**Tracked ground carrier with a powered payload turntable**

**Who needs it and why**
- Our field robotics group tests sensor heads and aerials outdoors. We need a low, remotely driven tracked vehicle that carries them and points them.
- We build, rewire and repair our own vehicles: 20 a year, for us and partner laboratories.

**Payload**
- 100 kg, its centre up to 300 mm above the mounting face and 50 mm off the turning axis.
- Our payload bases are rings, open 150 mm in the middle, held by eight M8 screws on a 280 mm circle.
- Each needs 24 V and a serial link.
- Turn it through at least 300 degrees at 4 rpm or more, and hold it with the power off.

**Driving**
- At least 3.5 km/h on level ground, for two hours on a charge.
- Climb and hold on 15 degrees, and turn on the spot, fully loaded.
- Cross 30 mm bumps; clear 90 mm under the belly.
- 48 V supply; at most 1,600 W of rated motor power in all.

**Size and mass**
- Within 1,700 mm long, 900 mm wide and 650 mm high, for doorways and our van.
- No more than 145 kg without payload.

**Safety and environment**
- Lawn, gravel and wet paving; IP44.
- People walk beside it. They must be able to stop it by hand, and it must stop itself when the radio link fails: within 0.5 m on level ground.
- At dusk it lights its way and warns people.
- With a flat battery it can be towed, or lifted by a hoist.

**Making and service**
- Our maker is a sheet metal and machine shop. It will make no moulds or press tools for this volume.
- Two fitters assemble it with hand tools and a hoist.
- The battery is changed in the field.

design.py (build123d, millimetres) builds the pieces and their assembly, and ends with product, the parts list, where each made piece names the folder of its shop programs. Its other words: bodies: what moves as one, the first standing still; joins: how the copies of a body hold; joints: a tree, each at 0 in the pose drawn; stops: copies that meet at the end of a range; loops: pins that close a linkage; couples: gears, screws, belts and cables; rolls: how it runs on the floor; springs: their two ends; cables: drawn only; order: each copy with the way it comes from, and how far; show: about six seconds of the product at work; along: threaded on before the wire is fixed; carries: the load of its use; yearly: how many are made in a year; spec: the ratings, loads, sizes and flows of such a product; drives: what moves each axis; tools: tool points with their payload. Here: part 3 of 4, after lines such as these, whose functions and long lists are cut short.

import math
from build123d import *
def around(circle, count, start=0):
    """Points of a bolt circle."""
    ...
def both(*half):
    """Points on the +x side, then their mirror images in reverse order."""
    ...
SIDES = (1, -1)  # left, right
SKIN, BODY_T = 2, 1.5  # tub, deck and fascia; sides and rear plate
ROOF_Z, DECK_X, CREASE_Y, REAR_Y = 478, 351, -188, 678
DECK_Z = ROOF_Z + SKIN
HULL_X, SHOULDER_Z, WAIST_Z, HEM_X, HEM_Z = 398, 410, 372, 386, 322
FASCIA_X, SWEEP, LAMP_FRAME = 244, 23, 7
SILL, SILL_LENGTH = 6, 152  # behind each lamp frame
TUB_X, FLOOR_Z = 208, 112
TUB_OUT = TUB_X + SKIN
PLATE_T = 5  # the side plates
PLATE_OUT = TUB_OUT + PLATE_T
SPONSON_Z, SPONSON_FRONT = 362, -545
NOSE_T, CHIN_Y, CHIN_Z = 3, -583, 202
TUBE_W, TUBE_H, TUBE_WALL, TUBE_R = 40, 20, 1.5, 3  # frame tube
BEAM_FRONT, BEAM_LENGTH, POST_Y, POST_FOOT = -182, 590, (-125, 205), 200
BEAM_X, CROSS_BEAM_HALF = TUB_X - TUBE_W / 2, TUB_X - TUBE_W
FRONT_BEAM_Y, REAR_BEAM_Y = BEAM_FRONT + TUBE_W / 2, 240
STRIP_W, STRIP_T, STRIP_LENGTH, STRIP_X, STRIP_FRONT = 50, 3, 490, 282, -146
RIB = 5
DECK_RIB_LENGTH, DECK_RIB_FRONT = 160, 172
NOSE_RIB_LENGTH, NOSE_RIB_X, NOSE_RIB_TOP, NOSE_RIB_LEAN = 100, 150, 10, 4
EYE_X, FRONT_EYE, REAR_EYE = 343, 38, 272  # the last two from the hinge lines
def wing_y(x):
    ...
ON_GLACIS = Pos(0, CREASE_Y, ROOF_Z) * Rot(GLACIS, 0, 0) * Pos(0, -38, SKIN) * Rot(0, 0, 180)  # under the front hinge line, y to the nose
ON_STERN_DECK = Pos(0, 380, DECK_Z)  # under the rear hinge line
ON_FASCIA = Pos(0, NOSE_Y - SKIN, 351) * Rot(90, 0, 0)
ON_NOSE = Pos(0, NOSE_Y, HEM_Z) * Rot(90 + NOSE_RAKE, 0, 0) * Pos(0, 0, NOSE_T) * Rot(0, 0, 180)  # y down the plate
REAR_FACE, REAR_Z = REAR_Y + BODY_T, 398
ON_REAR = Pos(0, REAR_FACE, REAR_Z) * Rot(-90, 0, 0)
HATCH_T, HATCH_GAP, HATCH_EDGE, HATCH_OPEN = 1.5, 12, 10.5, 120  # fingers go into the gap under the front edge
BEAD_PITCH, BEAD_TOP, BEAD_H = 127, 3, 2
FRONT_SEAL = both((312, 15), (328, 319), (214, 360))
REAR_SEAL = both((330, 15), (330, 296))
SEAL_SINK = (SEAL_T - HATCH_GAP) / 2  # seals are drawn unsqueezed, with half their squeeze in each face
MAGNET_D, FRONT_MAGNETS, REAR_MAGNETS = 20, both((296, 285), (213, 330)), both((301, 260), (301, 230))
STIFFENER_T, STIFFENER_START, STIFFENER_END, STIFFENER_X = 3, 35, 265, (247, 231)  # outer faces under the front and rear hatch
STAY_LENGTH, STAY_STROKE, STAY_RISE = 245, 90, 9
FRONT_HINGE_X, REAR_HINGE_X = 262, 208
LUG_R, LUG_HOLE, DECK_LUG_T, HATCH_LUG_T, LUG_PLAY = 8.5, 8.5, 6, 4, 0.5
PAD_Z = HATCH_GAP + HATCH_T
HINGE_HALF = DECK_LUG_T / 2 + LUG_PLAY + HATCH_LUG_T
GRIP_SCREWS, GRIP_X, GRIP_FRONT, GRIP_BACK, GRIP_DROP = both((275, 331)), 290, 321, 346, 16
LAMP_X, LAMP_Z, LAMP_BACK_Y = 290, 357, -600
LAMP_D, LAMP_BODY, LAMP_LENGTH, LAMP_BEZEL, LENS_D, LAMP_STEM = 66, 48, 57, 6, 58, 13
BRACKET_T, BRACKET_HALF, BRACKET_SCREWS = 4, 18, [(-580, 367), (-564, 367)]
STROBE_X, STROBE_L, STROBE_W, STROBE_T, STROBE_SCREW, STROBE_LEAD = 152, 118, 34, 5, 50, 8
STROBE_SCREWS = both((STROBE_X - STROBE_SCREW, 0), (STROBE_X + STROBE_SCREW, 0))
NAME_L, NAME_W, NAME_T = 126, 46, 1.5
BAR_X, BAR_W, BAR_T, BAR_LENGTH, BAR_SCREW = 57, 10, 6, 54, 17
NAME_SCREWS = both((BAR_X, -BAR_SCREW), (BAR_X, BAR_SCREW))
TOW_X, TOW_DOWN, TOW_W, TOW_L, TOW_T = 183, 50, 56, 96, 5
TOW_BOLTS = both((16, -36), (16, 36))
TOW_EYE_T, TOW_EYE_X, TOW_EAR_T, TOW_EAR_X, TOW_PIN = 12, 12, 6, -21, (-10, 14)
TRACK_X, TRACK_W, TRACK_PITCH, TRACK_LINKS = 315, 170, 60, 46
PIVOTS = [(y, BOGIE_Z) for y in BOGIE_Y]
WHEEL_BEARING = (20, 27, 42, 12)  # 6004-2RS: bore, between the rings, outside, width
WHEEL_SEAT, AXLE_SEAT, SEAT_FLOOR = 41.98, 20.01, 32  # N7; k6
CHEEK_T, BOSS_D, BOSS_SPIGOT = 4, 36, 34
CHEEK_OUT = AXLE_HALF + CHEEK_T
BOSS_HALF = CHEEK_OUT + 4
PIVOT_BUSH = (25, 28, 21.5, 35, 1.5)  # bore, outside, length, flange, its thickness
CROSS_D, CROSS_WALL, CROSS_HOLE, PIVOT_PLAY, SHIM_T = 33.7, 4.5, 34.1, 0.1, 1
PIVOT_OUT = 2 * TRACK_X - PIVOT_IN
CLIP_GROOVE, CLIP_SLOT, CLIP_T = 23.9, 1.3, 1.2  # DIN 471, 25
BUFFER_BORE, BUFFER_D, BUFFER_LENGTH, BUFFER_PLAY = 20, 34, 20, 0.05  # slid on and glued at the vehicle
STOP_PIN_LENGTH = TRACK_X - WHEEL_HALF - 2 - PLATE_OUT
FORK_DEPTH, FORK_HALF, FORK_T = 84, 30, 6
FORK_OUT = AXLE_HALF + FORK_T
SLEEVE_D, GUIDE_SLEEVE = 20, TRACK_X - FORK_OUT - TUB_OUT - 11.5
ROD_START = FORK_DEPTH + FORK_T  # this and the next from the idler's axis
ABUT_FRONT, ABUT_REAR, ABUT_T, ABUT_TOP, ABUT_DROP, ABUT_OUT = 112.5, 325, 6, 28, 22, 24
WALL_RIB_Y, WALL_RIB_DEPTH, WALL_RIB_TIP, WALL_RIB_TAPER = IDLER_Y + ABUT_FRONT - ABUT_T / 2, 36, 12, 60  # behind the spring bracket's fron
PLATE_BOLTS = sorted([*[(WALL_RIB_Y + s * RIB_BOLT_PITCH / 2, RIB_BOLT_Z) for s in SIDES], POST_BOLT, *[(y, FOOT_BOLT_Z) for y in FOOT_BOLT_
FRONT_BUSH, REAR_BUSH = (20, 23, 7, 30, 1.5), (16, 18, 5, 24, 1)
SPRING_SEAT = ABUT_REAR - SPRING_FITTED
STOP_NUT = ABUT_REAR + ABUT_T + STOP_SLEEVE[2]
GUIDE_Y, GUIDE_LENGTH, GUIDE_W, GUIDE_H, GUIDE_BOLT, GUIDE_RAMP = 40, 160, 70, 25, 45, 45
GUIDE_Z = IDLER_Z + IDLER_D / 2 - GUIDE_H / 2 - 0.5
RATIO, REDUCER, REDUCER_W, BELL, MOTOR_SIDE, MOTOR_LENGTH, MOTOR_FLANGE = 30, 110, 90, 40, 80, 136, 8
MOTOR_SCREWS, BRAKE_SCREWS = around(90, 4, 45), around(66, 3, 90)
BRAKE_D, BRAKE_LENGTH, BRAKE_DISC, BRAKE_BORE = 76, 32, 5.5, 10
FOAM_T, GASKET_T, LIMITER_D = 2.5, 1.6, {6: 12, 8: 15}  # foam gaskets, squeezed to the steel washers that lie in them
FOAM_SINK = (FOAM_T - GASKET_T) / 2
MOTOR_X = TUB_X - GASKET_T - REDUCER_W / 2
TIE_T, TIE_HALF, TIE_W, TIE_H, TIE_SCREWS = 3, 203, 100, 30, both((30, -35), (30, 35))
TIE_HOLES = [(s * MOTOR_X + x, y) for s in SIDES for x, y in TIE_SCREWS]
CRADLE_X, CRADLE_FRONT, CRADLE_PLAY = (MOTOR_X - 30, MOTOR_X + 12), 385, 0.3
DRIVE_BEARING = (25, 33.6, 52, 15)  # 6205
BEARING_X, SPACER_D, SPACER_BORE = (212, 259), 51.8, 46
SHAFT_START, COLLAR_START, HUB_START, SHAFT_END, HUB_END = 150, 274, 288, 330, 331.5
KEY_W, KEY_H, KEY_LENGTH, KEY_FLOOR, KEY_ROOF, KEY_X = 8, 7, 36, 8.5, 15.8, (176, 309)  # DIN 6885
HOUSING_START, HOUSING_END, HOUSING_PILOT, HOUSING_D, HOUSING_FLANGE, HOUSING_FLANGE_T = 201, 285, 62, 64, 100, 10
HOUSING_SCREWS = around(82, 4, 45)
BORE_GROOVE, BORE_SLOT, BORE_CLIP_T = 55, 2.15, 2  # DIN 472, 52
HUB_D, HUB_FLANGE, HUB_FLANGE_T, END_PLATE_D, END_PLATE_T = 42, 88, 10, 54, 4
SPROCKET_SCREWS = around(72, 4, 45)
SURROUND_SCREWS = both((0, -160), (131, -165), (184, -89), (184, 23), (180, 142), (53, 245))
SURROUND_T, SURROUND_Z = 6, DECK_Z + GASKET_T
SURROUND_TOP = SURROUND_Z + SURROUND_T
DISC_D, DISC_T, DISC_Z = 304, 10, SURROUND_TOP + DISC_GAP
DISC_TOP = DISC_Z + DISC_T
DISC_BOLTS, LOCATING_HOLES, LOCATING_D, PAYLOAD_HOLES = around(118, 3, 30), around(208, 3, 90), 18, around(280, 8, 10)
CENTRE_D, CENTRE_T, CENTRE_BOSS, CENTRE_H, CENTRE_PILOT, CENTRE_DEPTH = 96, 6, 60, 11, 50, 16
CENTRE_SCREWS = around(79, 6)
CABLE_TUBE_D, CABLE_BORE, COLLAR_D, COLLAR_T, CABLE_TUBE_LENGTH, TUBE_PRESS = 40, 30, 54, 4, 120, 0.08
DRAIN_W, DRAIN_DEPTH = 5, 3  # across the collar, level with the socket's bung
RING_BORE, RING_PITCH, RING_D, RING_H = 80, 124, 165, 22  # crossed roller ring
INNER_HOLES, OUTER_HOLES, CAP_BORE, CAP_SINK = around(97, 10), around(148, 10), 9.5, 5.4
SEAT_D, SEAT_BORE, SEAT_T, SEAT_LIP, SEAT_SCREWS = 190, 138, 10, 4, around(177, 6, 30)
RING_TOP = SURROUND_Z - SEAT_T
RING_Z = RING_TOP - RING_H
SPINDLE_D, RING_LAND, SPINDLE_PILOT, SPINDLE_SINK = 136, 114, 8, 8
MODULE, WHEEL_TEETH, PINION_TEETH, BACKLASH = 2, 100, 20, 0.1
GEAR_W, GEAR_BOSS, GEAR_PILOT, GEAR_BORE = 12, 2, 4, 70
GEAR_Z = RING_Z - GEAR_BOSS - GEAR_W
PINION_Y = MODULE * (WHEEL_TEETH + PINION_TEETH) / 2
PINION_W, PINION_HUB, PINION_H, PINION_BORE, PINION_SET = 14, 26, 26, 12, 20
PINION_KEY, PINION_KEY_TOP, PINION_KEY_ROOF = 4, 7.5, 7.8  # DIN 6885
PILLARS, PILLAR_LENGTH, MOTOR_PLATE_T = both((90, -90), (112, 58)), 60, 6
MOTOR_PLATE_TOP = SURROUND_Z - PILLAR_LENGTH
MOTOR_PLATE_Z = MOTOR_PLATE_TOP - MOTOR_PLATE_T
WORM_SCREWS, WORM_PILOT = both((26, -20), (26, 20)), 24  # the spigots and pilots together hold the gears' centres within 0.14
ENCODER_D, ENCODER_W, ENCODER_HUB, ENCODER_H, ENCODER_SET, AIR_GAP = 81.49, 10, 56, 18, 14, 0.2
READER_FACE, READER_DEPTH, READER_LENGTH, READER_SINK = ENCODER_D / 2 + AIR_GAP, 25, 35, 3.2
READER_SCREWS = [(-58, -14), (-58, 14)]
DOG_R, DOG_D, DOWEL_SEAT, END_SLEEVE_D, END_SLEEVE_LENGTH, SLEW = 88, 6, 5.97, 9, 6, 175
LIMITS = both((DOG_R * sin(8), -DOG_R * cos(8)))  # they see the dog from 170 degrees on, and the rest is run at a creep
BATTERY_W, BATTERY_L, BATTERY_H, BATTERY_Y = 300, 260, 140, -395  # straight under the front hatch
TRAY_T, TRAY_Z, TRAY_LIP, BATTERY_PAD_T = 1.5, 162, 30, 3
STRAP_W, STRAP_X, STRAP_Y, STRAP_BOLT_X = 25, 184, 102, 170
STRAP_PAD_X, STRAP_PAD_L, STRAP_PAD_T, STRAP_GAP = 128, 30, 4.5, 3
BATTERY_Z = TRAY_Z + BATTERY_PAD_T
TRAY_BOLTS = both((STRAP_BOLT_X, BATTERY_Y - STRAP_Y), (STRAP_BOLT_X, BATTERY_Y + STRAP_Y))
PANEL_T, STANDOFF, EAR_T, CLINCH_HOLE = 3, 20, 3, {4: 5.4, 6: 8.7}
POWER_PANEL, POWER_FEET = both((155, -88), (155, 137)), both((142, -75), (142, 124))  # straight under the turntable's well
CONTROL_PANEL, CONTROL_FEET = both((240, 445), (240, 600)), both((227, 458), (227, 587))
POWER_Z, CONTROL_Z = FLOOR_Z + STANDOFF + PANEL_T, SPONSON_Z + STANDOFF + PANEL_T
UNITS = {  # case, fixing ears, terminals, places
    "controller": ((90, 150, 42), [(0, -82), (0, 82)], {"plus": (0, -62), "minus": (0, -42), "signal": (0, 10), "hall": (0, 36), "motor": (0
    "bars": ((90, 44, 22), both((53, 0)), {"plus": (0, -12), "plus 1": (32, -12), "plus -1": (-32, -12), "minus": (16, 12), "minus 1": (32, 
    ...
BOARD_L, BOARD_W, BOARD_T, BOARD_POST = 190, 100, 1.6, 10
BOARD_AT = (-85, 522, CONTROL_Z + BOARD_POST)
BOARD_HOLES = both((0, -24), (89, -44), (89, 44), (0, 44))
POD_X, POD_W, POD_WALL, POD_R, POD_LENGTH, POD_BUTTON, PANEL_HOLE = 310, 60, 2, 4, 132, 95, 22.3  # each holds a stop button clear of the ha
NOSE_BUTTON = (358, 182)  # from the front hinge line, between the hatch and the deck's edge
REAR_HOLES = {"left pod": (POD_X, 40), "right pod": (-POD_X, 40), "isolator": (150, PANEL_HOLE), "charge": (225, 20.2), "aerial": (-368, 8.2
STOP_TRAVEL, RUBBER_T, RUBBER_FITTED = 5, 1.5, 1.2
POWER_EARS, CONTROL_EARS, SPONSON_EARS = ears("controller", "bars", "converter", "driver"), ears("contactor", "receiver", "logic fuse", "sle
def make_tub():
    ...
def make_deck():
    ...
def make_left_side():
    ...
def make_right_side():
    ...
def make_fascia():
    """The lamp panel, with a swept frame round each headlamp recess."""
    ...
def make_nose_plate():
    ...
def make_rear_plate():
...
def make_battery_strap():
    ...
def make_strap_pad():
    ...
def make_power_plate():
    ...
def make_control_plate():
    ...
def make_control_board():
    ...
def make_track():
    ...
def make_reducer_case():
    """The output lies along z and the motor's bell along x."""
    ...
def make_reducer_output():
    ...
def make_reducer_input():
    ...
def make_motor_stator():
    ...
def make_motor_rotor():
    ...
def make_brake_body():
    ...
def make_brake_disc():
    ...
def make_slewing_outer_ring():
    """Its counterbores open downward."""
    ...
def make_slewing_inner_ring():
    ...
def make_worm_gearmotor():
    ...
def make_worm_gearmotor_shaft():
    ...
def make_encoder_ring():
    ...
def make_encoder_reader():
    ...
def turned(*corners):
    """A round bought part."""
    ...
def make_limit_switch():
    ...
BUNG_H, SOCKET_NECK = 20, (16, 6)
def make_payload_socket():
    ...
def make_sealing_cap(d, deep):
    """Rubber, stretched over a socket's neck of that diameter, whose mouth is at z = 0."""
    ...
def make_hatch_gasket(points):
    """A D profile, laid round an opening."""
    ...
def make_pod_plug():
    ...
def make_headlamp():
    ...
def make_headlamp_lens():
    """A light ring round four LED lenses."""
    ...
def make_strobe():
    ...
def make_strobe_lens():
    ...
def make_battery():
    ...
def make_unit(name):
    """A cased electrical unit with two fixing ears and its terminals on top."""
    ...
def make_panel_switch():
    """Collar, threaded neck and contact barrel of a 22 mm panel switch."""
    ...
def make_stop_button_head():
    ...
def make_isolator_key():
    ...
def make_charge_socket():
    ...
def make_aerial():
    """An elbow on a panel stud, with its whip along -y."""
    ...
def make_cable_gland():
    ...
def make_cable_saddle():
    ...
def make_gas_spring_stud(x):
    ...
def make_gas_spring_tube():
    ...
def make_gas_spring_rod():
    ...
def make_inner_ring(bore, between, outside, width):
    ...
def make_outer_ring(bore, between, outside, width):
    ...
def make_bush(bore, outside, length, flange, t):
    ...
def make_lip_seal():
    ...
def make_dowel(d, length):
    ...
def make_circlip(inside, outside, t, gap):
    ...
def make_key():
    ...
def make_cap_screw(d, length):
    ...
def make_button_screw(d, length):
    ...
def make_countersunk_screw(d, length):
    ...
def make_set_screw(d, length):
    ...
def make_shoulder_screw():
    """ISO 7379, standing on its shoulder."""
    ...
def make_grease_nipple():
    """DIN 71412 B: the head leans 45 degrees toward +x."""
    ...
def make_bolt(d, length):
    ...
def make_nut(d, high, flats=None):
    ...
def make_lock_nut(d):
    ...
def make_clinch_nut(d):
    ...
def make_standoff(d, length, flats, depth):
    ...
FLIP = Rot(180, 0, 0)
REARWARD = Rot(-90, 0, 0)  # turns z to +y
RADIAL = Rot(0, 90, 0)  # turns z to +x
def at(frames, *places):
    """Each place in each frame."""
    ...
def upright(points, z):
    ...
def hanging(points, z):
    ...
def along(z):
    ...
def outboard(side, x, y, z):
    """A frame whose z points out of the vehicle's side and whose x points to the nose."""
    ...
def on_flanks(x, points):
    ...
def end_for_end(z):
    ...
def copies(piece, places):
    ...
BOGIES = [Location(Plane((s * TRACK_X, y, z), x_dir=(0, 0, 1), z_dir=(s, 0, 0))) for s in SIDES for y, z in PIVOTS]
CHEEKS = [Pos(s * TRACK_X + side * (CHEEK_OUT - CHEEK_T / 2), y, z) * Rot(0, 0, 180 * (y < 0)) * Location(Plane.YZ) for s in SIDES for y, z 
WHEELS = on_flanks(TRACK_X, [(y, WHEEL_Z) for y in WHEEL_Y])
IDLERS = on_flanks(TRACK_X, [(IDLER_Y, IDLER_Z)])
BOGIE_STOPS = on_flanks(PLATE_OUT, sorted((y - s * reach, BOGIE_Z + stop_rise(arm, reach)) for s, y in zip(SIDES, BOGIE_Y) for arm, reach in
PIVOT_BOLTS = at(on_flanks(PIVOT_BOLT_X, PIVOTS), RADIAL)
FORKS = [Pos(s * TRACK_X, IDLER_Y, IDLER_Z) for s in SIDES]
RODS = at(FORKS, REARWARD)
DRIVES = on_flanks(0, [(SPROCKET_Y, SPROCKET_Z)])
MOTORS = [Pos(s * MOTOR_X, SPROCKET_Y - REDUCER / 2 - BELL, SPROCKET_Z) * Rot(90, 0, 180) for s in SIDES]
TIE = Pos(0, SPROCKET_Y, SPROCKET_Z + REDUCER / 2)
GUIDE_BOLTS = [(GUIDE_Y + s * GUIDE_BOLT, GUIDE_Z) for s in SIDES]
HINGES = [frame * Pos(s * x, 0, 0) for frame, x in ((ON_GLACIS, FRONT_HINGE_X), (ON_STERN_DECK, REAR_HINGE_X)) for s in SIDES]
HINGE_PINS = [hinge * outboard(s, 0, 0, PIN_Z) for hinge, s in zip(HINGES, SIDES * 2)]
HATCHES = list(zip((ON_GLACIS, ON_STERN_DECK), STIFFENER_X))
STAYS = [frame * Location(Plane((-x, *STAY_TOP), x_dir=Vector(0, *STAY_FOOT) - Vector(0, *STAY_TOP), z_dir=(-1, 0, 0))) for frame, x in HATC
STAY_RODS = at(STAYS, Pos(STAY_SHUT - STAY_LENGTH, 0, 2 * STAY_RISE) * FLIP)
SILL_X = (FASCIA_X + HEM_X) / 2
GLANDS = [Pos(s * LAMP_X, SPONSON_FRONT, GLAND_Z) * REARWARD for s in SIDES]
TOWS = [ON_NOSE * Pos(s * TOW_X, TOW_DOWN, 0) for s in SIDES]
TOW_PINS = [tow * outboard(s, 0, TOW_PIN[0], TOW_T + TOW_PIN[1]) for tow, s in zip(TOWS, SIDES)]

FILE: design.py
LAMPS = [Pos(s * LAMP_X, LAMP_BACK_Y, LAMP_Z) * Rot(90, 0, 0) for s in SIDES]
STROBES = [ON_FASCIA * Pos(s * STROBE_X, 0, 0) for s in SIDES]
REAR = {name: ON_REAR * Pos(x, 0, RUBBER_FITTED) for name, (x, _) in REAR_HOLES.items()}
BEHIND_SKIN = along(-RUBBER_FITTED - BODY_T) * FLIP
PODS = [ON_REAR * Pos(s * POD_X, 0, 0) for s in SIDES]
BUTTONS = upright(both((POD_X, REAR_FACE + POD_BUTTON)), REAR_Z + POD_W / 2 + RUBBER_FITTED)  # on the pods, then on the nose
BUTTONS += [ON_GLACIS * Pos(-s * NOSE_BUTTON[0], NOSE_BUTTON[1], RUBBER_FITTED) for s in SIDES]
WORM = Pos(0, PINION_Y, MOTOR_PLATE_Z)
PINION_TURN = Rot(0, 0, 180 / PINION_TEETH)
PINION = Pos(0, PINION_Y, GEAR_Z - 1) * PINION_TURN
ENCODER = along(MOTOR_PLATE_Z) * FLIP  # under the plate, where a shim and a driver reach the reader
LOOM_X, SADDLE_Y = 262, (-180, 90, 300)
SADDLES = [(s * LOOM_X, y) for s in SIDES for y in SADDLE_Y]
SOCKET_Z = DISC_TOP + CENTRE_H + COLLAR_T - DRAIN_DEPTH - BUNG_H

if __name__ == "__main__":
    unit_screw, clinch_nut, strobe_lens, panel_switch = make_cap_screw(4, 10), make_clinch_nut(4), make_strobe_lens(), make_panel_switch()
    assembly = Compound(children=[
        make_tub(),  # Tub-1
        make_deck(),  # Deck-1
        make_left_side(),  # Left side-1
        make_right_side(),  # Right side-1
        make_fascia(),  # Fascia-1
        make_nose_plate(),  # Nose plate-1
        make_rear_plate(),  # Rear plate-1
        *copies(make_stop_pod(), PODS),  # Stop pod
        *copies(make_pod_plug(), at(PODS, along(POD_LENGTH))),  # Pod plug
        *copies(make_drive_cradle(), [Pos(s * x, 0, 0) for s in SIDES for x in CRADLE_X]),  # Drive cradle
        make_left_lamp_wall(),  # Left lamp wall-1
        make_right_lamp_wall(),  # Right lamp wall-1
        Pos(BEAM_X, BEAM_FRONT, ROOF_Z - TUBE_H / 2) * Rot(-90, 0, 180) * make_left_beam(),  # Left beam-1
        Pos(-BEAM_X, BEAM_FRONT, ROOF_Z - TUBE_H / 2) * Rot(-90, 0, 180) * make_right_beam(),  # Right beam-1
        Pos(0, FRONT_BEAM_Y, ROOF_Z - TUBE_H / 2) * Location(Plane.YZ) * make_front_cross_beam(),  # Front cross beam-1
        Pos(0, REAR_BEAM_Y, ROOF_Z - TUBE_H / 2) * Location(Plane.YZ) * make_rear_cross_beam(),  # Rear cross beam-1
        *copies(make_post(), [Pos(s * (TUB_X - TUBE_H / 2), y, POST_FOOT) * Rot(0, 0, 90) for s in SIDES for y in POST_Y]),  # Post
        *copies(make_wall_rib(), [Pos(0, WALL_RIB_Y, 0) * Rot(0, 0, turn) for turn in (0, 180)]),  # Wall rib
        *copies(make_cross_axle(), [outboard(1, 0, y, z) for y, z in PIVOTS]),  # Cross axle
        *copies(make_deck_strip(), [Pos(s * STRIP_X, STRIP_FRONT, DECK_Z + STRIP_T / 2) * REARWARD for s in SIDES]),  # Deck strip
        *copies(make_deck_rib(), [Pos(s * BEAD_PITCH, DECK_RIB_FRONT, DECK_Z + RIB / 2) * REARWARD for s in SIDES]),  # Deck rib
        *copies(make_nose_rib(), [ON_NOSE * Pos(s * NOSE_RIB_X, NOSE_RIB_TOP, RIB / 2) * Rot(0, 0, s * NOSE_RIB_LEAN) * REARWARD for s in SIDES]),  # Nose rib
        *copies(make_lamp_sill(), [Pos(s * SILL_X, wing_y(SILL_X), HEM_Z) * Rot(0, 0, s * SWEEP) * Pos(0, SILL / 2, SILL / 2) * RADIAL for s in SIDES]),  # Lamp sill
        *copies(make_hinge_gusset(), [Pos(s * FRONT_HINGE_X, 0, 0) for s in SIDES]),  # Hinge gusset
        *copies(make_lifting_eye(), [frame * Pos(s * EYE_X, y, 0) for frame, y in ((ON_GLACIS, FRONT_EYE), (ON_STERN_DECK, REAR_EYE)) for s in SIDES]),  # Lifting eye

        ON_GLACIS * along(HATCH_GAP) * make_front_hatch(),  # Front hatch-1
        ON_STERN_DECK * along(HATCH_GAP) * make_rear_hatch(),  # Rear hatch-1
        ON_GLACIS * along(-SEAL_SINK) * make_hatch_gasket(FRONT_SEAL),  # Front hatch gasket-1
        ON_STERN_DECK * along(-SEAL_SINK) * make_hatch_gasket(REAR_SEAL),  # Rear hatch gasket-1
        *copies(turned((0, 0), (MAGNET_D, 0, 0.2), (MAGNET_D, HATCH_GAP, 0.2), (0, HATCH_GAP)), at([ON_GLACIS], *upright(FRONT_MAGNETS, 0)) + at([ON_STERN_DECK], *upright(REAR_MAGNETS, 0))),  # Hatch magnet
        *copies(make_hinge_foot(), HINGES),  # Hinge foot
        *copies(make_deck_lug(), HINGES),  # Deck lug
        *copies(make_hinge_pad(), at(HINGES, along(PAD_Z))),  # Hinge pad
        *copies(make_hatch_lug(), at(HINGES, *[Pos(s * (HINGE_HALF - HATCH_LUG_T / 2), 0, 0) for s in SIDES])),  # Hatch lug
        *copies(make_bolt(8, 30), at(HINGE_PINS, along(HINGE_HALF))),  # Hinge bolt
        *copies(make_lock_nut(8), at(HINGE_PINS, FLIP * along(HINGE_HALF))),  # Hinge nut
        *copies(make_hatch_stiffener(), [frame * Pos(s * (x - STIFFENER_T / 2), 0, 0) for frame, x in HATCHES for s in SIDES]),  # Hatch stiffener
        *copies(make_stay_lug(), [frame * Pos(-x - 2 * STAY_RISE - STIFFENER_T / 2, 0, 0) for frame, x in HATCHES]),  # Stay lug
        *copies(make_gas_spring_stud(0), STAYS),  # Gas spring tube stud
        *copies(make_gas_spring_tube(), STAYS),  # Gas spring tube
        *copies(make_gas_spring_rod(), STAY_RODS),  # Gas spring rod
        *copies(make_gas_spring_stud(STAY_LENGTH), STAY_RODS),  # Gas spring rod stud
        *copies(make_lock_nut(6), at(STAYS + at(STAY_RODS, Pos(STAY_LENGTH, 0, 0)), FLIP * along(STIFFENER_T))),  # Stud nut
        ON_STERN_DECK * along(HATCH_GAP) * make_grip_rail(),  # Grip rail-1
        *copies(make_cap_screw(6, 12), at([ON_STERN_DECK], *upright(GRIP_SCREWS, PAD_Z))),  # Grip screw
        *copies(make_lock_nut(6), at([ON_STERN_DECK], *hanging(GRIP_SCREWS, HATCH_GAP - HATCH_T))),  # Grip nut

        make_left_lamp_bracket(),  # Left lamp bracket-1
        make_right_lamp_bracket(),  # Right lamp bracket-1
        *copies(make_cap_screw(5, 16), at(on_flanks(TUB_X, BRACKET_SCREWS), FLIP)),  # Bracket screw
        *copies(make_lock_nut(5), on_flanks(TUB_OUT + BRACKET_T, BRACKET_SCREWS)),  # Bracket nut
        *copies(make_headlamp(), LAMPS),  # Headlamp
        *copies(make_headlamp_lens(), at(LAMPS, along(LAMP_LENGTH))),  # Headlamp lens
        *copies(make_nut(12, 6), at(LAMPS, FLIP * along(BRACKET_T))),  # Headlamp nut
        *copies(make_cable_gland(), GLANDS),  # Cable gland
        *copies(make_nut(12, 6), at(GLANDS, FLIP * along(SKIN))),  # Gland nut
        *copies(make_strobe(), STROBES),  # Strobe
        STROBES[0] * along(STROBE_T) * strobe_lens,  # Blue strobe lens-1
        STROBES[1] * along(STROBE_T) * strobe_lens,  # Red strobe lens-1
        *copies(make_button_screw(4, 12), at([ON_FASCIA], *upright(STROBE_SCREWS, STROBE_T), *upright(NAME_SCREWS, NAME_T + BAR_T))),  # Fascia screw
        *copies(clinch_nut, at([ON_FASCIA], *hanging(STROBE_SCREWS + NAME_SCREWS, -SKIN))),  # Fascia clinch nut
        ON_FASCIA * make_name_plate(),  # Name plate-1
        *copies(make_name_plate_bar(), at([ON_FASCIA], *upright(both((BAR_X, 0)), NAME_T))),  # Name plate bar
        *copies(make_tow_plate(), TOWS),  # Tow plate
        *copies(make_tow_eye(), [tow * Pos(s * TOW_EYE_X, 0, TOW_T) for tow, s in zip(TOWS, SIDES)]),  # Tow eye
        *copies(make_tow_ear(), [tow * Pos(s * TOW_EAR_X, 0, TOW_T) for tow, s in zip(TOWS, SIDES)]),  # Tow ear
        *copies(make_bolt(8, 55), at(TOW_PINS, along(TOW_EYE_X + TOW_EYE_T / 2))),  # Tow pin
        *copies(make_lock_nut(8), at(TOW_PINS, along(TOW_EAR_X - TOW_EAR_T / 2) * FLIP)),  # Tow pin nut
        *copies(make_cap_screw(8, 20), at(TOWS, *upright(TOW_BOLTS, TOW_T))),  # Tow plate screw
        *copies(make_lock_nut(8), at(TOWS, *hanging(TOW_BOLTS, -NOSE_T))),  # Tow plate nut

        *copies(make_track(), [Pos(s * TRACK_X, 0, 0) for s in SIDES]),  # Track
        *copies(make_side_plate(), [Pos(s * (TUB_OUT + PLATE_T / 2), 0, 0) for s in SIDES]),  # Side plate
        *copies(make_bolt(10, 20), on_flanks(PLATE_OUT, PLATE_BOLTS)),  # Side plate bolt
        *copies(make_lock_nut(10), at(on_flanks(TUB_X, PLATE_BOLTS), FLIP)),  # Side plate nut
        *copies(make_bogie_stop_pin(), BOGIE_STOPS),  # Bogie stop pin
        *copies(sleeve(BUFFER_BORE, BUFFER_D, BUFFER_LENGTH), at(BOGIE_STOPS, along(STOP_PIN_LENGTH - BUFFER_LENGTH))),  # Bogie buffer
        *copies(make_bogie_pin(), on_flanks(0, PIVOTS)),  # Bogie pin
        *copies(make_bolt(6, 45), at(PIVOT_BOLTS, along(CROSS_D / 2))),  # Bogie pin bolt
        *copies(make_lock_nut(6), at(PIVOT_BOLTS, FLIP * along(CROSS_D / 2))),  # Bogie pin nut
        *copies(make_bogie_boss(), BOGIES),  # Bogie boss
        *copies(make_grease_nipple(), at(BOGIES, RADIAL * along(BOSS_D / 2 + 1) * Rot(0, 0, 180))),  # Grease nipple
        *copies(make_bogie_cheek(), CHEEKS),  # Bogie cheek
        *copies(make_bush(*PIVOT_BUSH), at(BOGIES, *end_for_end(BOSS_HALF))),  # Bogie bush
        *copies(sleeve(PIVOT_BUSH[0], PIVOT_BUSH[3], SHIM_T), at(BOGIES, *end_for_end(BOSS_HALF + PIVOT_BUSH[4] + PIVOT_PLAY))),  # Bogie shim
        *copies(make_circlip(CLIP_GROOVE, 30, CLIP_T, 4), on_flanks(PIVOT_OUT, PIVOTS)),  # Bogie circlip
        *copies(make_road_wheel(), WHEELS),  # Road wheel
        *copies(make_idler(), IDLERS),  # Idler
        *copies(make_wheel_hub(), WHEELS + IDLERS),  # Wheel hub
        *copies(make_wheel_axle(), WHEELS + IDLERS),  # Wheel axle
        *copies(make_wheel_spacer(), at(WHEELS + IDLERS, *end_for_end(0))),  # Wheel spacer
        *copies(make_inner_ring(*WHEEL_BEARING), at(WHEELS + IDLERS, *end_for_end(SEAT_FLOOR))),  # Wheel bearing inner ring
        *copies(make_outer_ring(*WHEEL_BEARING), at(WHEELS + IDLERS, *end_for_end(SEAT_FLOOR))),  # Wheel bearing outer ring
        *copies(make_bolt(10, 20), at(WHEELS, *end_for_end(CHEEK_OUT))),  # Axle bolt
        *copies(make_bolt(10, 20), at(IDLERS, along(FORK_OUT))),  # Idler bolt
        *copies(make_guide_sleeve(), at(IDLERS, FLIP * along(FORK_OUT))),  # Guide sleeve
        *copies(make_cap_screw(10, 60), at(IDLERS, FLIP * along(FORK_OUT + GUIDE_SLEEVE))),  # Guide screw
        *copies(make_idler_fork(), FORKS),  # Idler fork
        *copies(make_cap_screw(10, 20), at(RODS, along(FORK_DEPTH) * FLIP)),  # Fork screw
        *copies(make_tension_rod(), at(RODS, along(ROD_START))),  # Tension rod
        FORKS[0] * make_left_spring_bracket(),  # Left spring bracket-1
        FORKS[1] * make_right_spring_bracket(),  # Right spring bracket-1
        *copies(make_bush(*FRONT_BUSH), at(RODS, along(ABUT_FRONT - ABUT_T) * FLIP)),  # Front rod bush
        *copies(make_bush(*REAR_BUSH), at(RODS, along(ABUT_REAR) * FLIP)),  # Rear rod bush
        *copies(make_tension_spring(), at(RODS, along(SPRING_SEAT))),  # Tension spring
        *copies(sleeve(21, 37, 3), at(RODS, along(SPRING_SEAT - 3))),  # Spring seat washer
        *copies(make_nut(20, 18), at(RODS, along(SPRING_SEAT - 21))),  # Tension nut
        *copies(make_nut(20, 10), at(RODS, along(SPRING_SEAT - 31))),  # Tension lock nut
        *copies(make_stop_sleeve(), at(RODS, along(ABUT_REAR + ABUT_T))),  # Stop sleeve
        *copies(make_nut(16, 14.8), at(RODS, along(STOP_NUT))),  # Stop nut
        *copies(make_nut(16, 8), at(RODS, along(STOP_NUT + 14.8))),  # Stop lock nut
        *copies(make_track_guide(), [Pos(x, GUIDE_Y, GUIDE_Z) * Location(Plane.YZ) for x in (TUB_OUT, -TUB_OUT - GUIDE_W)]),  # Track guide
        *copies(make_bolt(8, 90), on_flanks(TUB_OUT + GUIDE_W, GUIDE_BOLTS)),  # Track guide bolt
        *copies(make_lock_nut(8), at(on_flanks(TUB_X, GUIDE_BOLTS), FLIP)),  # Track guide nut

        *copies(make_reducer_case(), at(DRIVES, along(MOTOR_X))),  # Reducer case
        *copies(make_reducer_output(), at(DRIVES, along(MOTOR_X))),  # Reducer output
        *copies(make_reducer_input(), MOTORS),  # Reducer input
        *copies(make_motor_stator(), MOTORS),  # Motor stator
        *copies(make_motor_rotor(), MOTORS),  # Motor rotor
        *copies(make_cap_screw(6, 20), at(MOTORS, *upright(MOTOR_SCREWS, MOTOR_FLANGE))),  # Motor screw
        *copies(make_brake_body(), at(MOTORS, along(MOTOR_LENGTH))),  # Brake body
        *copies(make_brake_disc(), at(MOTORS, along(MOTOR_LENGTH))),  # Brake disc
        *copies(make_cap_screw(4, 40), at(MOTORS, *upright(BRAKE_SCREWS, MOTOR_LENGTH + BRAKE_LENGTH))),  # Brake screw
        TIE * make_drive_tie(),  # Drive tie-1
        *copies(make_bolt(8, 16), at([TIE], *upright(TIE_HOLES, TIE_T))),  # Tie bolt
        *copies(make_drive_gasket(), at(DRIVES, along(TUB_X - GASKET_T - FOAM_SINK))),  # Drive gasket
        *copies(sleeve(8.4, LIMITER_D[8], GASKET_T), at(DRIVES, *hanging(HOUSING_SCREWS, TUB_X))),  # Drive washer
        *copies(make_shaft_housing(), DRIVES),  # Shaft housing
        *copies(make_cap_screw(8, 35), at(DRIVES, *upright(HOUSING_SCREWS, PLATE_OUT + HOUSING_FLANGE_T))),  # Housing screw
        *copies(make_drive_shaft(), DRIVES),  # Drive shaft
        *copies(make_inner_ring(*DRIVE_BEARING), at(DRIVES, *map(along, BEARING_X))),  # Drive bearing inner ring
        *copies(make_outer_ring(*DRIVE_BEARING), at(DRIVES, *map(along, BEARING_X))),  # Drive bearing outer ring
        *copies(make_bearing_spacer(), DRIVES),  # Bearing spacer
        *copies(make_outer_spacer(), DRIVES),  # Outer spacer
        *copies(make_circlip(CLIP_GROOVE, 30, CLIP_T, 4), at(DRIVES, along(BEARING_X[0] - CLIP_T))),  # Shaft circlip
        *copies(make_circlip(45.6, BORE_GROOVE, BORE_CLIP_T, 8), at(DRIVES, along(BEARING_X[0] - BORE_CLIP_T))),  # Bore circlip
        *copies(make_lip_seal(), at(DRIVES, along(HOUSING_END - 1) * FLIP)),  # Lip seal
        *copies(make_key(), at(DRIVES, *map(along, KEY_X))),  # Key
        *copies(make_sprocket_hub(), DRIVES),  # Sprocket hub
        *copies(make_hub_end_plate(), at(DRIVES, along(HUB_END))),  # Hub end plate
        *copies(make_bolt(10, 25), at(DRIVES, along(HUB_END + END_PLATE_T))),  # Hub bolt
        *copies(make_sprocket(), at(DRIVES, along(TRACK_X))),  # Sprocket
        *copies(make_shoulder_screw(), at(DRIVES, *upright(SPROCKET_SCREWS, TRACK_X))),  # Sprocket screw

        along(SURROUND_Z) * make_surround(),  # Surround-1
        along(DECK_Z - FOAM_SINK) * make_surround_gasket(),  # Surround gasket-1
        *copies(sleeve(6.4, LIMITER_D[6], GASKET_T), upright(SURROUND_SCREWS, DECK_Z)),  # Surround washer
        *copies(make_button_screw(6, 16), upright(SURROUND_SCREWS, SURROUND_TOP)),  # Surround screw
        *copies(make_clinch_nut(6), hanging(SURROUND_SCREWS, ROOF_Z)),  # Deck clinch nut
        along(SURROUND_TOP) * make_felt_seal(),  # Felt seal-1
        along(RING_TOP) * make_ring_seat(),  # Ring seat-1
        *copies(make_countersunk_screw(6, 16), upright(SEAT_SCREWS + PILLARS, SURROUND_TOP)),  # Seat screw
        along(RING_Z) * make_slewing_outer_ring(),  # Slewing outer ring-1
        along(RING_Z) * make_slewing_inner_ring(),  # Slewing inner ring-1
        *copies(make_cap_screw(5, 25), hanging(OUTER_HOLES, RING_Z + CAP_SINK)),  # Outer ring screw
        along(RING_TOP) * make_spindle(),  # Spindle-1
        *copies(make_cap_screw(5, 25), upright(INNER_HOLES, DISC_Z - SPINDLE_SINK)),  # Spindle screw
        along(DISC_Z) * make_payload_disc(),  # Payload disc-1
        *copies(make_bolt(10, 25), upright(DISC_BOLTS, DISC_TOP)),  # Disc bolt
        along(DISC_TOP) * make_centre_hub(),  # Centre hub-1
        *copies(make_countersunk_screw(6, 14), upright(CENTRE_SCREWS, DISC_TOP + CENTRE_T)),  # Centre hub screw
        along(DISC_TOP + CENTRE_H) * make_cable_tube(),  # Cable tube-1
        along(SOCKET_Z) * make_payload_socket(),  # Payload socket-1
        along(SOCKET_Z + BUNG_H + SOCKET_NECK[1]) * make_sealing_cap(*SOCKET_NECK),  # Payload socket cap-1
        along(GEAR_Z) * make_slew_gear(),  # Slew gear-1
        *copies(make_cap_screw(5, 16), hanging(INNER_HOLES[::2], GEAR_Z + CAP_SINK)),  # Gear screw
        Pos(0, DOG_R, GEAR_Z + GEAR_W) * FLIP * make_dowel(DOG_D, 24),  # Slew dog-1
        PINION * make_slew_pinion(),  # Slew pinion-1
        PINION * along(PINION_SET) * RADIAL * along(PINION_KEY_TOP + 6) * make_set_screw(5, 6),  # Pinion set screw-1
        WORM * make_worm_gearmotor(),  # Worm gearmotor-1
        WORM * PINION_TURN * make_worm_gearmotor_shaft(),  # Worm gearmotor shaft-1
        *copies(make_button_screw(5, 16), at([WORM], *upright(WORM_SCREWS, MOTOR_PLATE_T))),  # Gearmotor screw
        along(MOTOR_PLATE_Z) * make_motor_plate(),  # Motor plate-1
        *copies(make_pillar(), upright(PILLARS, SURROUND_Z - PILLAR_LENGTH / 2)),  # Pillar
        *copies(make_countersunk_screw(6, 16), hanging(PILLARS, MOTOR_PLATE_Z)),  # Pillar screw
        ENCODER * make_encoder_ring(),  # Encoder ring-1
        *copies(make_set_screw(4, 8), [ENCODER * along(ENCODER_SET) * Rot(0, 0, turn) * RADIAL * along(ENCODER_HUB / 2) for turn in (0, 90)]),  # Encoder set screw
        ENCODER * Rot(0, 0, 180) * make_encoder_reader(),  # Encoder reader-1

        *copies(make_cap_screw(3, 12), at([ENCODER], *upright(READER_SCREWS, ENCODER_W - READER_SINK))),  # Reader screw
        *copies(make_limit_switch(), upright(LIMITS, MOTOR_PLATE_TOP)),  # Limit switch
        *copies(make_nut(8, 4), hanging(LIMITS, MOTOR_PLATE_Z)),  # Limit switch nut
        Pos(0, -DOG_R, MOTOR_PLATE_TOP + END_SLEEVE_LENGTH - 16) * make_dowel(DOG_D, 16),  # Slew stop pin-1
        Pos(0, -DOG_R, MOTOR_PLATE_TOP) * make_slew_stop_rubber(),  # Slew stop rubber-1

        along(TRAY_Z) * make_battery_tray(),  # Battery tray-1
        *copies(make_clinch_nut(6), hanging(TRAY_BOLTS, TRAY_Z - TRAY_T)),  # Strap nut
        along(TRAY_Z) * make_battery_pad(),  # Battery pad-1
        along(BATTERY_Z) * make_battery(),  # Battery-1
        *copies(make_battery_strap(), [Pos(0, BATTERY_Y + s * STRAP_Y, TRAY_Z) for s in SIDES]),  # Battery strap
        *copies(make_strap_pad(), upright([(x, BATTERY_Y + s * STRAP_Y) for s in SIDES for x in (STRAP_PAD_X, -STRAP_PAD_X)], BATTERY_Z + BATTERY_H - (STRAP_PAD_T - STRAP_GAP) / 2)),  # Strap pad
        *copies(make_cap_screw(6, 12), upright(TRAY_BOLTS, TRAY_Z + TRAY_T)),  # Strap screw
        *copies(make_standoff(6, STANDOFF, 10, STANDOFF / 2), upright(POWER_FEET, FLOOR_Z) + upright(CONTROL_FEET, SPONSON_Z)),  # Standoff
        *copies(make_button_screw(6, 10), hanging(POWER_FEET, FLOOR_Z - SKIN) + hanging(CONTROL_FEET, SPONSON_Z - SKIN)),  # Standoff screw
        *copies(make_button_screw(6, 10), upright(POWER_FEET, POWER_Z) + upright(CONTROL_FEET, CONTROL_Z)),  # Plate screw
        along(POWER_Z - PANEL_T) * make_power_plate(),  # Power plate-1
        along(CONTROL_Z - PANEL_T) * make_control_plate(),  # Control plate-1
        *copies(clinch_nut, hanging(POWER_EARS, POWER_Z - PANEL_T)),  # Power plate clinch nut
        *copies(clinch_nut, hanging(CONTROL_EARS, CONTROL_Z - PANEL_T)),  # Control plate clinch nut
        *copies(clinch_nut, hanging(SPONSON_EARS, SPONSON_Z - SKIN)),  # Tub clinch nut
        *copies(unit_screw, upright(POWER_EARS, POWER_Z + EAR_T)),  # Power unit screw
        *copies(unit_screw, upright(CONTROL_EARS, CONTROL_Z + EAR_T)),  # Control unit screw
        *copies(unit_screw, upright(SPONSON_EARS, SPONSON_Z + EAR_T)),  # Junction screw
        *copies(make_unit("controller"), map(Pos, UNITS["controller"][3])),  # Track controller
        Pos(UNITS["bars"][3][0]) * make_unit("bars"),  # Distribution block-1
        Pos(UNITS["converter"][3][0]) * make_unit("converter"),  # Converter-1
        Pos(UNITS["driver"][3][0]) * make_unit("driver"),  # Turntable driver-1
        Pos(UNITS["fuse"][3][0]) * make_unit("fuse"),  # Main fuse-1
        *copies(make_unit("logic fuse"), map(Pos, UNITS["logic fuse"][3] + UNITS["slew fuse"][3] + UNITS["charge fuse"][3])),  # Branch fuse
        Pos(UNITS["contactor"][3][0]) * make_unit("contactor"),  # Contactor-1
        Pos(UNITS["receiver"][3][0]) * make_unit("receiver"),  # Receiver-1
        Pos(UNITS["junction"][3][0]) * make_unit("junction"),  # Nose junction-1
        Pos(BOARD_AT) * make_control_board(),  # Control board-1
        *copies(make_standoff(3, BOARD_POST, 5.5, 5), at([Pos(BOARD_AT)], *upright(BOARD_HOLES, -BOARD_POST))),  # Board post
        *copies(make_cap_screw(3, 8), at([Pos(BOARD_AT)], *hanging(BOARD_HOLES, -BOARD_POST - PANEL_T))),  # Board post screw
        *copies(make_cap_screw(3, 6), at([Pos(BOARD_AT)], *upright(BOARD_HOLES, BOARD_T))),  # Board screw
        *copies(make_cable_saddle(), upright(SADDLES, SPONSON_Z)),  # Cable saddle
        *copies(sleeve(22, 29, RUBBER_T), at([*BUTTONS, REAR["isolator"]], FLIP)),  # Switch gasket
        REAR["charge"] * FLIP * sleeve(20, 26, RUBBER_T),  # Socket gasket-1
        REAR["aerial"] * FLIP * sleeve(8, 16, RUBBER_T),  # Aerial gasket-1
        *copies(panel_switch, BUTTONS),  # Stop button
        *copies(make_stop_button_head(), BUTTONS),  # Stop button head
        REAR["isolator"] * panel_switch,  # Isolator-1
        REAR["isolator"] * make_isolator_key(),  # Isolator key-1
        *copies(make_nut(22, 5, 27), at(BUTTONS, FLIP * along(RUBBER_FITTED + POD_WALL)) + [REAR["isolator"] * BEHIND_SKIN]),  # Switch nut
        REAR["charge"] * make_charge_socket(),  # Charge socket-1
        REAR["charge"] * along(12) * make_sealing_cap(20, 8),  # Charge socket cap-1
        REAR["charge"] * BEHIND_SKIN * make_nut(20, 4, 24),  # Socket nut-1
        REAR["aerial"] * make_aerial(),  # Aerial-1
        REAR["aerial"] * BEHIND_SKIN * make_nut(8, 4),  # Aerial nut-1
    ])


# Pieces

HULL_PAINT, BLACK_PAINT, S235, ALLOY = "#aec4cc paint", "black paint", "mild steel S235", "aluminium 6061-T6"
MADE = [
    (S235, HULL_PAINT, ["Tub", "Deck", "Left side", "Right side", "Fascia", "Nose plate", "Rear plate", "Left lamp wall", "Right lamp wall", "Left beam", "Right beam", "Front cross beam", "Rear cross beam",
                        "Post", "Deck strip", "Deck rib", "Nose rib", "Lifting eye", "Hinge foot", "Deck lug", "Hinge pad", "Hatch lug", "Tow plate", "Tow eye", "Tow ear",
                        "Lamp sill", "Hinge gusset", "Hatch stiffener", "Stay lug", "Stop pod", "Drive cradle", "Battery tray"]),
    ("steel DC01", HULL_PAINT, ["Front hatch", "Rear hatch", "Grip rail"]),
    ("steel DC01", "zinc steel", ["Battery strap"]),
    ("structural steel S355", HULL_PAINT, ["Cross axle"]),
    (S235, BLACK_PAINT, ["Left lamp bracket", "Right lamp bracket", "Bogie boss", "Bogie cheek"]),
    ("structural steel S355", BLACK_PAINT, ["Idler fork", "Left spring bracket", "Right spring bracket", "Side plate", "Bogie stop pin"]),  # the folded ones in the cold-forming grade S355MC
    (S235, "zinc steel", ["Hub end plate", "Stop sleeve"]),
    ("alloy steel 42CrMo4", "chrome", ["Bogie pin"]),
    ("steel C45", "zinc steel", ["Wheel axle", "Tension rod", "Guide sleeve", "Sprocket hub"]),
    ("steel C45", "blackened steel", ["Drive shaft", "Bearing spacer", "Slew pinion", "Centre hub"]),
    ("spring steel", BLACK_PAINT, ["Tension spring"]),
    (ALLOY, HULL_PAINT, ["Payload disc", "Name plate", "Name plate bar"]),
    (ALLOY, BLACK_PAINT, ["Surround"]),
    (ALLOY, "aluminium", ["Shaft housing", "Outer spacer", "Ring seat", "Spindle", "Cable tube", "Motor plate", "Power plate", "Control plate", "Wheel hub", "Pillar"]),
    ("aluminium 5052-H32", "aluminium", ["Drive tie"]),
    ("aluminium 7075-T6", "aluminium", ["Slew gear"]),
    ("PA6", "black plastic", ["Road wheel", "Idler", "Sprocket"]),
    ("HDPE", "black plastic", ["Track guide"]),
    ("acetal (POM)", "black plastic", ["Wheel spacer"]),
    ("TPU", "black rubber", ["Slew stop rubber"]),
    ("rubber EPDM", "black rubber", ["Battery pad"]),
    ("foam", "black rubber", ["Drive gasket", "Surround gasket", "Strap pad"]),
    ("felt", "dark grey felt", ["Felt seal"]),
    ("FR4", "green plastic", ["Control board"]),
    (S235, HULL_PAINT, ["Wall rib"]),
]
STANDARD = {
    "ISO4762 M3x6": ["Board screw"], "ISO4762 M3x8": ["Board post screw"], "ISO4762 M3x12": ["Reader screw"],
    "ISO4762 M4x10": ["Power unit screw", "Control unit screw", "Junction screw"], "ISO4762 M4x40": ["Brake screw"],
    "ISO4762 M5x16": ["Bracket screw", "Gear screw"], "ISO4762 M5x25": ["Spindle screw", "Outer ring screw"],
    "ISO4762 M6x12": ["Grip screw", "Strap screw"], "ISO4762 M6x20": ["Motor screw"],
    "ISO4762 M8x20": ["Tow plate screw"], "ISO4762 M8x35": ["Housing screw"], "ISO4762 M10x20": ["Fork screw"], "ISO4762 M10x60": ["Guide screw"],
    "ISO7380 M4x12": ["Fascia screw"], "ISO7380 M5x16": ["Gearmotor screw"], "ISO7380 M6x10": ["Standoff screw", "Plate screw"], "ISO7380 M6x16": ["Surround screw"],
    "ISO10642 M6x16": ["Seat screw", "Pillar screw"], "ISO10642 M6x14": ["Centre hub screw"], "ISO4026 M4x8": ["Encoder set screw"], "ISO4026 M5x6": ["Pinion set screw"],
    "ISO4017 M6x45": ["Bogie pin bolt"], "ISO4017 M8x16": ["Tie bolt"], "ISO4017 M8x30": ["Hinge bolt"], "ISO4017 M8x55": ["Tow pin"], "ISO4017 M8x90": ["Track guide bolt"],
    "ISO4017 M10x20": ["Side plate bolt", "Axle bolt", "Idler bolt"], "ISO4017 M10x25": ["Disc bolt", "Hub bolt"],
    "ISO7040 M5": ["Bracket nut"], "ISO7040 M6": ["Grip nut", "Bogie pin nut", "Stud nut"], "ISO7040 M8": ["Hinge nut", "Tow pin nut", "Tow plate nut", "Track guide nut"], "ISO7040 M10": ["Side plate nut"],
    "ISO4035 M8x1": ["Limit switch nut", "Aerial nut"], "ISO4035 M12": ["Headlamp nut"], "ISO4035 M20": ["Tension lock nut"], "ISO4032 M20": ["Tension nut"], "ISO7089 M20": ["Spring seat washer"],
    "ISO4032 M16": ["Stop nut"], "ISO4035 M16": ["Stop lock nut"],
    "CLINCH M4": ["Fascia clinch nut", "Power plate clinch nut", "Control plate clinch nut", "Tub clinch nut"], "CLINCH M6": ["Deck clinch nut", "Strap nut"],
    "GLAND M12": ["Cable gland"], "ISO4035 M12x1.5": ["Gland nut"], "ISO7089 M6": ["Surround washer"],
    "BEARING 6205": ["Drive bearing inner ring", "Drive bearing outer ring"],
}
PITCH = {3: 0.5, 4: 0.7, 5: 0.8, 6: 1, 8: 1.25, 10: 1.5, 12: 1.75, 16: 2, 20: 2.5}


def thread(d, start, end, male=False, pitch=None):
    return {"male": male, "d": d, "pitch": pitch or PITCH[d], "from": start, "to": end}


def tapped(d, points, start, end):
    return [thread(d, (x, y, start), (x, y, end)) for x, y in points]


def on_axis(d, start, end, **more):
    return [thread(d, (0, 0, start), (0, 0, end), **more)]


REDUCER_NAME = "right-angle hypoid gearbox, reducer 30:1, hollow shaft 25, 130 N m"
MOTOR_NAME = "brushless motor 48 V 750 W, 2.4 N m at 3000 rpm, Hall sensors, 80 mm flange"
BRAKE_NAME = "spring-applied brake 2 N m, 24 V, bore 10, 76 x 32"
WHEEL_BEARING_NAME = "ball bearing 6004-2RS, 20 x 42 x 12, rubber lips on both sides"
SEAL_NAME = "hollow D seal profile 12 x 14, EPDM, self-adhesive, by the metre"
RING_NAME = "bolted crossed roller bearing 80 x 165 x 22, static 50.9 kN"
WORM_NAME = "worm gear motor 24 V 45 W, 120:1, 25 rpm, 6.5 N m, shaft 12 mm"
ENCODER_NAME = "magnetic encoder ring and reader 81, bore 40, absolute 18 bit"
LAMP_NAME = "LED headlamp 12 V 8 W, 66 mm, M12 stem, IP67"
STROBE_NAME = "six-LED strobe lamp 12 V 3 W, 118 x 34, IP67"
STOP_NAME = "emergency stop button 22 mm, 40 mm head, twist release, 1 NC contact 24 V 10 A in a round barrel, IP65"
ISOLATOR_NAME = "battery isolator switch 48 V 100 A, 22 mm panel hole"
STAY_NAME = "gas spring 6/15, stroke 90, length 245, 120 N, ball sockets"
BOUGHT = {  # as sold, material, finish, grams, threads
    "Track": ("corded rubber track belt 170 x 60 x 46", "rubber", "#33302e rubber", 9000, []),
    "Reducer case": (REDUCER_NAME, "aluminium A380", "grey paint", 2800, tapped(8, HOUSING_SCREWS, REDUCER_W / 2, REDUCER_W / 2 - 20) + [thread(6, (REDUCER / 2 + BELL, *p), (REDUCER / 2 + BELL - 15, *p)) for p in MOTOR_SCREWS]
                     + [thread(8, (y, s * REDUCER / 2, x), (y, s * (REDUCER / 2 - 16), x)) for s in SIDES for x, y in TIE_SCREWS]),
    "Reducer output": (REDUCER_NAME, "steel C45", "steel", 1100, []),
    "Reducer input": (REDUCER_NAME, "steel C45", "steel", 200, []),
    "Motor stator": (MOTOR_NAME, "steel", BLACK_PAINT, 2350, tapped(4, BRAKE_SCREWS, MOTOR_LENGTH, MOTOR_LENGTH - 11)),
    "Motor rotor": (MOTOR_NAME, "steel", "steel", 1050, []),
    "Brake body": (BRAKE_NAME, S235, "zinc steel", 597, []),
    "Brake disc": (BRAKE_NAME, "steel", BLACK_PAINT, 53, []),
    "Wheel bearing inner ring": (WHEEL_BEARING_NAME, "bearing steel", "ground steel", 24, []),
    "Wheel bearing outer ring": (WHEEL_BEARING_NAME, "bearing steel", "ground steel", 45, []),
    "Sprocket screw": ("shoulder screw 10 x 16, M8, ISO 7379, 12.9", "alloy steel 12.9", "blackened steel", 24.1, on_axis(8, -2.8, -13, male=True)),
    "Grease nipple": ("grease nipple M6, DIN 71412 B, 45 degrees", "zinc steel", "zinc steel", 6.1, on_axis(6, -5.5, 0, male=True)),
    "Front hatch gasket": (SEAL_NAME, "rubber EPDM", "black rubber", 100, []),
    "Rear hatch gasket": (SEAL_NAME, "rubber EPDM", "black rubber", 100, []),
    "Hatch magnet": ("ferrite disc magnet 20 x 12, 11 N through the paint", "ferrite", "dark grey paint", 18, []),
    "Pod plug": ("tube end plug or cap, plug for tube 60 x 60 x 2-3", "polyethylene", "black plastic", 19.4, []),
    "Slewing outer ring": (RING_NAME, "bearing steel", "ground steel", 1479, []),
    "Slewing inner ring": (RING_NAME, "bearing steel", "ground steel", 1121, tapped(5, INNER_HOLES, RING_H, 0)),
    "Worm gearmotor": (WORM_NAME, "zinc", "grey paint", 1150, tapped(5, WORM_SCREWS, 0, -12)),
    "Worm gearmotor shaft": (WORM_NAME, "steel", "steel", 65, []),
    "Encoder ring": (ENCODER_NAME, S235, "blackened steel", 384, [thread(4, (*a, ENCODER_SET), (*b, ENCODER_SET)) for a, b in zip(around(ENCODER_HUB, 4)[:2], around(CABLE_TUBE_D, 4))]),
    "Encoder reader": (ENCODER_NAME, "zinc", "zinc", 32, []),
    "Limit switch": ("inductive proximity sensor M8 x 35, 24 V, NPN", "stainless steel 304", "stainless steel", 15, on_axis(8, 1, -30, male=True, pitch=1)),
    "Payload socket": ("M12 socket, 4 pins, IP67, in a 32 mm rubber bung", "rubber", "black rubber", 30, []),
    "Payload socket cap": ("push-on sealing cap 16, EPDM", "rubber", "black rubber", 1.5, []),
    "Charge socket cap": ("push-on sealing cap 20, EPDM", "rubber", "black rubber", 2, []),
    "Headlamp": (LAMP_NAME, "aluminium A380", BLACK_PAINT, 170, on_axis(12, 0, -LAMP_STEM, male=True)),
    "Headlamp lens": (LAMP_NAME, "PC", "#fffbe6 plastic", 13, []),
    "Strobe": (STROBE_NAME, "aluminium A380", BLACK_PAINT, 50, []),
    "Blue strobe lens": (STROBE_NAME, "PC", "#1f3cff plastic", 10, []),
    "Red strobe lens": (STROBE_NAME, "PC", "#f0142d plastic", 10, []),
    "Gas spring tube stud": (STAY_NAME, "zinc steel", "zinc steel", 6, on_axis(6, 0, -10, male=True)),
    "Gas spring tube": (STAY_NAME, S235, BLACK_PAINT, 66, []),
    "Gas spring rod": (STAY_NAME, "steel C35", "chrome", 34, []),
    "Gas spring rod stud": (STAY_NAME, "zinc steel", "zinc steel", 6, [thread(6, (STAY_LENGTH, 0, 0), (STAY_LENGTH, 0, -10), male=True)]),
    "Bogie buffer": ("bonded rubber bush between two steel sleeves, 20 x 34 x 20", "steel", "blackened steel", 50, []),
    "Drive washer": ("small washer ISO 7092, 8.4 x 15 x 1.6", "steel", "zinc steel", 1.5, []),
    "Slew dog": ("hardened dowel pin 6 m6 x 24, steel, ISO 8734", "hardened steel, 60 HRC", "ground steel", 5.3, []),
    "Slew stop pin": ("hardened dowel pin 6 m6 x 16, steel, ISO 8734", "hardened steel, 60 HRC", "ground steel", 3.55, []),
    "Bogie bush": ("flanged plain bush 25 x 28 x 21.5, flange 35, wrapped bronze with grease pockets", "phosphor bronze", "bronze", 30, []),
    "Front rod bush": ("flanged plain bush 20 x 23 x 7, flange 30, plastic", "PA6", "dark grey plastic", 1.7, []),
    "Rear rod bush": ("flanged plain bush 16 x 18 x 5, flange 24, plastic", "PA6", "dark grey plastic", 0.7, []),
    "Bogie shim": ("shim ring 25 x 35 x 1, steel, DIN 988", "steel", "steel", 3.7, []),
    "Bogie circlip": ("shaft circlip DIN 471 25 x 1.2, groove 23.9 x 1.3", "spring steel", "blackened steel", 1.8, []),
    "Shaft circlip": ("shaft circlip DIN 471 25 x 1.2, groove 23.9 x 1.3", "spring steel", "blackened steel", 1.8, []),
    "Bore circlip": ("bore circlip DIN 472 52 x 2, groove 55 x 2.15", "spring steel", "blackened steel", 8.8, []),
    "Lip seal": ("rotary shaft seal 30 x 47 x 7, type AS, nbr", "rubber", "black rubber", 16, []),
    "Key": ("parallel key DIN6885 A 8 x 7 x 36, steel C45", "steel C45", "bright steel", 15, []),
    "Standoff": ("hexagon standoff M6 x 20, female-female, 10 across flats, brass", "brass", "brass", 11, on_axis(6, 0, STANDOFF / 2) + on_axis(6, STANDOFF, STANDOFF / 2)),
    "Board post": ("hexagon standoff M3 x 10, female-female, 5.5 across flats, brass", "brass", "brass", 1.8, on_axis(3, 0, BOARD_POST / 2) + on_axis(3, BOARD_POST, BOARD_POST / 2)),
    "Battery": ("LiFePO4 battery pack 48 V 30 Ah with protection board (BMS), thermistor, keyed plugs and two handles, 90 A peak", "ABS", "#1d5f73 plastic", 14000, []),
    "Track controller": ("brushless motor controller 48 V 40 A, Hall input", ALLOY, "aluminium", 700, []),
    "Distribution block": ("two-pole distribution terminal block 100 A, covered", "PA6", "red plastic", 160, []),
    "Converter": ("DC-DC converter 48 V to 24 V 120 W, fused", ALLOY, "aluminium", 280, []),
    "Turntable driver": ("DC motor driver, 48 V in, 24 V 5 A out", ALLOY, BLACK_PAINT, 120, []),
    "Main fuse": ("covered fuse holder with 80 A 58 V fuse", "PA6", "black plastic", 70, []),
    "Branch fuse": ("covered fuse holder with 5 A 58 V fuse", "PA6", "black plastic", 15, []),
    "Contactor": ("contactor 48 V 100 A, 24 V coil, with precharge resistor", "PA6", "black plastic", 300, []),
    "Receiver": ("radio receiver 2.4 GHz, 5 V, serial bus and a pulse output that stops on failsafe", "ABS", "black plastic", 18, []),
    "Nose junction": ("junction terminal block with five plugs, 12 V 4 A", "PA6", "grey plastic", 60, []),
    "Stop button": (STOP_NAME, "PA6", "yellow plastic", 42, on_axis(22, -13, -0.5, male=True, pitch=1.5)),
    "Stop button head": (STOP_NAME, "PA6", "red plastic", 14, []),
    "Isolator": (ISOLATOR_NAME, "PA6", "black plastic", 90, on_axis(22, -13, -0.5, male=True, pitch=1.5)),
    "Isolator key": (ISOLATOR_NAME, "PA6", "red plastic", 11, []),
    "Switch gasket": ("flat rubber sealing washer 22 x 29 x 1.5, EPDM", "rubber", "black rubber", 0.3, []),
    "Socket gasket": ("flat rubber sealing washer 20 x 26 x 1.5, EPDM", "rubber", "black rubber", 0.3, []),
    "Aerial gasket": ("flat rubber sealing washer 8 x 16 x 1.5, EPDM", "rubber", "black rubber", 0.2, []),
    "Switch nut": ("panel nut M22 x 1.5", "PA6", "grey plastic", 3, on_axis(22, 0, 5, pitch=1.5)),
    "Charge socket": ("charge socket, 20 mm panel connector, 3 pins, 10 A, IP65", "zinc", "nickel", 20, on_axis(20, 0, -14, male=True, pitch=1)),
    "Socket nut": ("panel nut M20 x 1", "brass", "nickel", 5, on_axis(20, 0, 4, pitch=1)),
    "Aerial": ("elbow whip aerial 2.4 GHz, 150 long, M8 x 1 panel mount", "ABS", "black plastic", 25, on_axis(8, 0, -12, male=True, pitch=1)),
    "Cable saddle": ("adhesive cable saddle 30 x 25, nylon", "PA6", "black plastic", 4, []),
}
PIECES = {name: {"folder": name.lower().replace(" ", "_"), "material": material, "finish": finish} for material, finish, names in MADE for name in names}
PIECES |= {name: {"bought": size} for size, names in STANDARD.items() for name in names}
PIECES |= {name: dict(zip(("bought", "material", "finish", "grams", "threads"), row)) for name, row in BOUGHT.items()}
for dark in ("Disc bolt", "Centre hub screw"):
    PIECES[dark]["finish"] = "blackened steel"
for bright in ("Surround screw", "Fascia screw", "Tow plate screw", "Grip screw"):
    PIECES[bright]["finish"] = "zinc steel"
for springy in ("Bogie circlip", "Shaft circlip", "Bore circlip"):
    PIECES[springy]["flexible"] = True


# Bodies, joins and joints


def one(k, *names):
    """Copy k of each piece, counted from 0."""
    return [f"{name}-{k + 1}" for name in names]


def some(count, name, k=0):
    """The k-th set of so many copies of a piece."""
    return [f"{name}-{k * count + n + 1}" for n in range(count)]


def joined(how, base, others):
    return [[other, base, how] for other in others]


def hinge(name, on, place, axis=(1, 0, 0), **more):
    return {"name": name, "type": "hinge", "on": on, "moves": name, "at": tuple(place.position), "axis": axis, **more}


def way(frame, x=0, y=0, z=1):
    """A direction of a frame."""
    return tuple((frame * Pos(x, y, z)).position - frame.position)


BODIES, JOINS, JOINTS, STOPS, COUPLES, SPRINGS, LOOPS = {"hull": ["Tub-1"]}, [], [], [], [], [], []
HANDS = ("Left", "Right")

# MIG welds of the hull. The outer seams are welded tight all along, the cross axles from inside; the beads are not drawn
JOINS += joined("weld", "Tub-1", some(4, "Post") + some(2, "Wall rib") + some(2, "Cross axle") + some(4, "Drive cradle") + one(0, "Battery tray", "Nose plate", "Rear plate", "Left lamp wall", "Right lamp wall", "Left side", "Right side"))
JOINS += joined("weld", "Deck-1", one(0, "Left side", "Right side", "Rear plate", "Fascia", "Left beam", "Right beam", "Front cross beam", "Rear cross beam", "Left lamp wall", "Right lamp wall")
                + some(2, "Deck strip") + some(2, "Deck rib") + some(4, "Lifting eye") + some(4, "Hinge foot"))
JOINS += joined("weld", "Deck-1", some(2, "Hinge gusset") + some(2, "Stay lug")) + joined("weld", "Fascia-1", some(2, "Lamp sill")) + joined("weld", "Battery tray-1", some(2, "Wall rib"))
JOINS += joined("weld", "Nose plate-1", some(2, "Nose rib") + ["Fascia-1"]) + joined("weld", "Rear plate-1", some(2, "Stop pod"))
JOINS += joined("press", "Deck-1", some(len(SURROUND_SCREWS), "Deck clinch nut")) + joined("press", "Fascia-1", some(8, "Fascia clinch nut")) + joined("press", "Tub-1", some(len(SPONSON_EARS), "Tub clinch nut"))
JOINS += joined("press", "Battery tray-1", some(4, "Strap nut")) + [[*one(0, f"{socket} cap", socket), "press"] for socket in ("Payload socket", "Charge socket")]
JOINS += joined("press", "Power plate-1", some(len(POWER_EARS), "Power plate clinch nut")) + joined("press", "Control plate-1", some(len(CONTROL_EARS), "Control plate clinch nut"))
JOINS += joined("glue", "Battery strap-1", some(2, "Strap pad")) + joined("glue", "Battery strap-2", some(2, "Strap pad", 1))
JOINS += joined("glue", "Deck-1", one(0, "Front hatch gasket", "Rear hatch gasket") + some(8, "Hatch magnet")) + joined("glue", "Tub-1", some(len(SADDLES), "Cable saddle"))
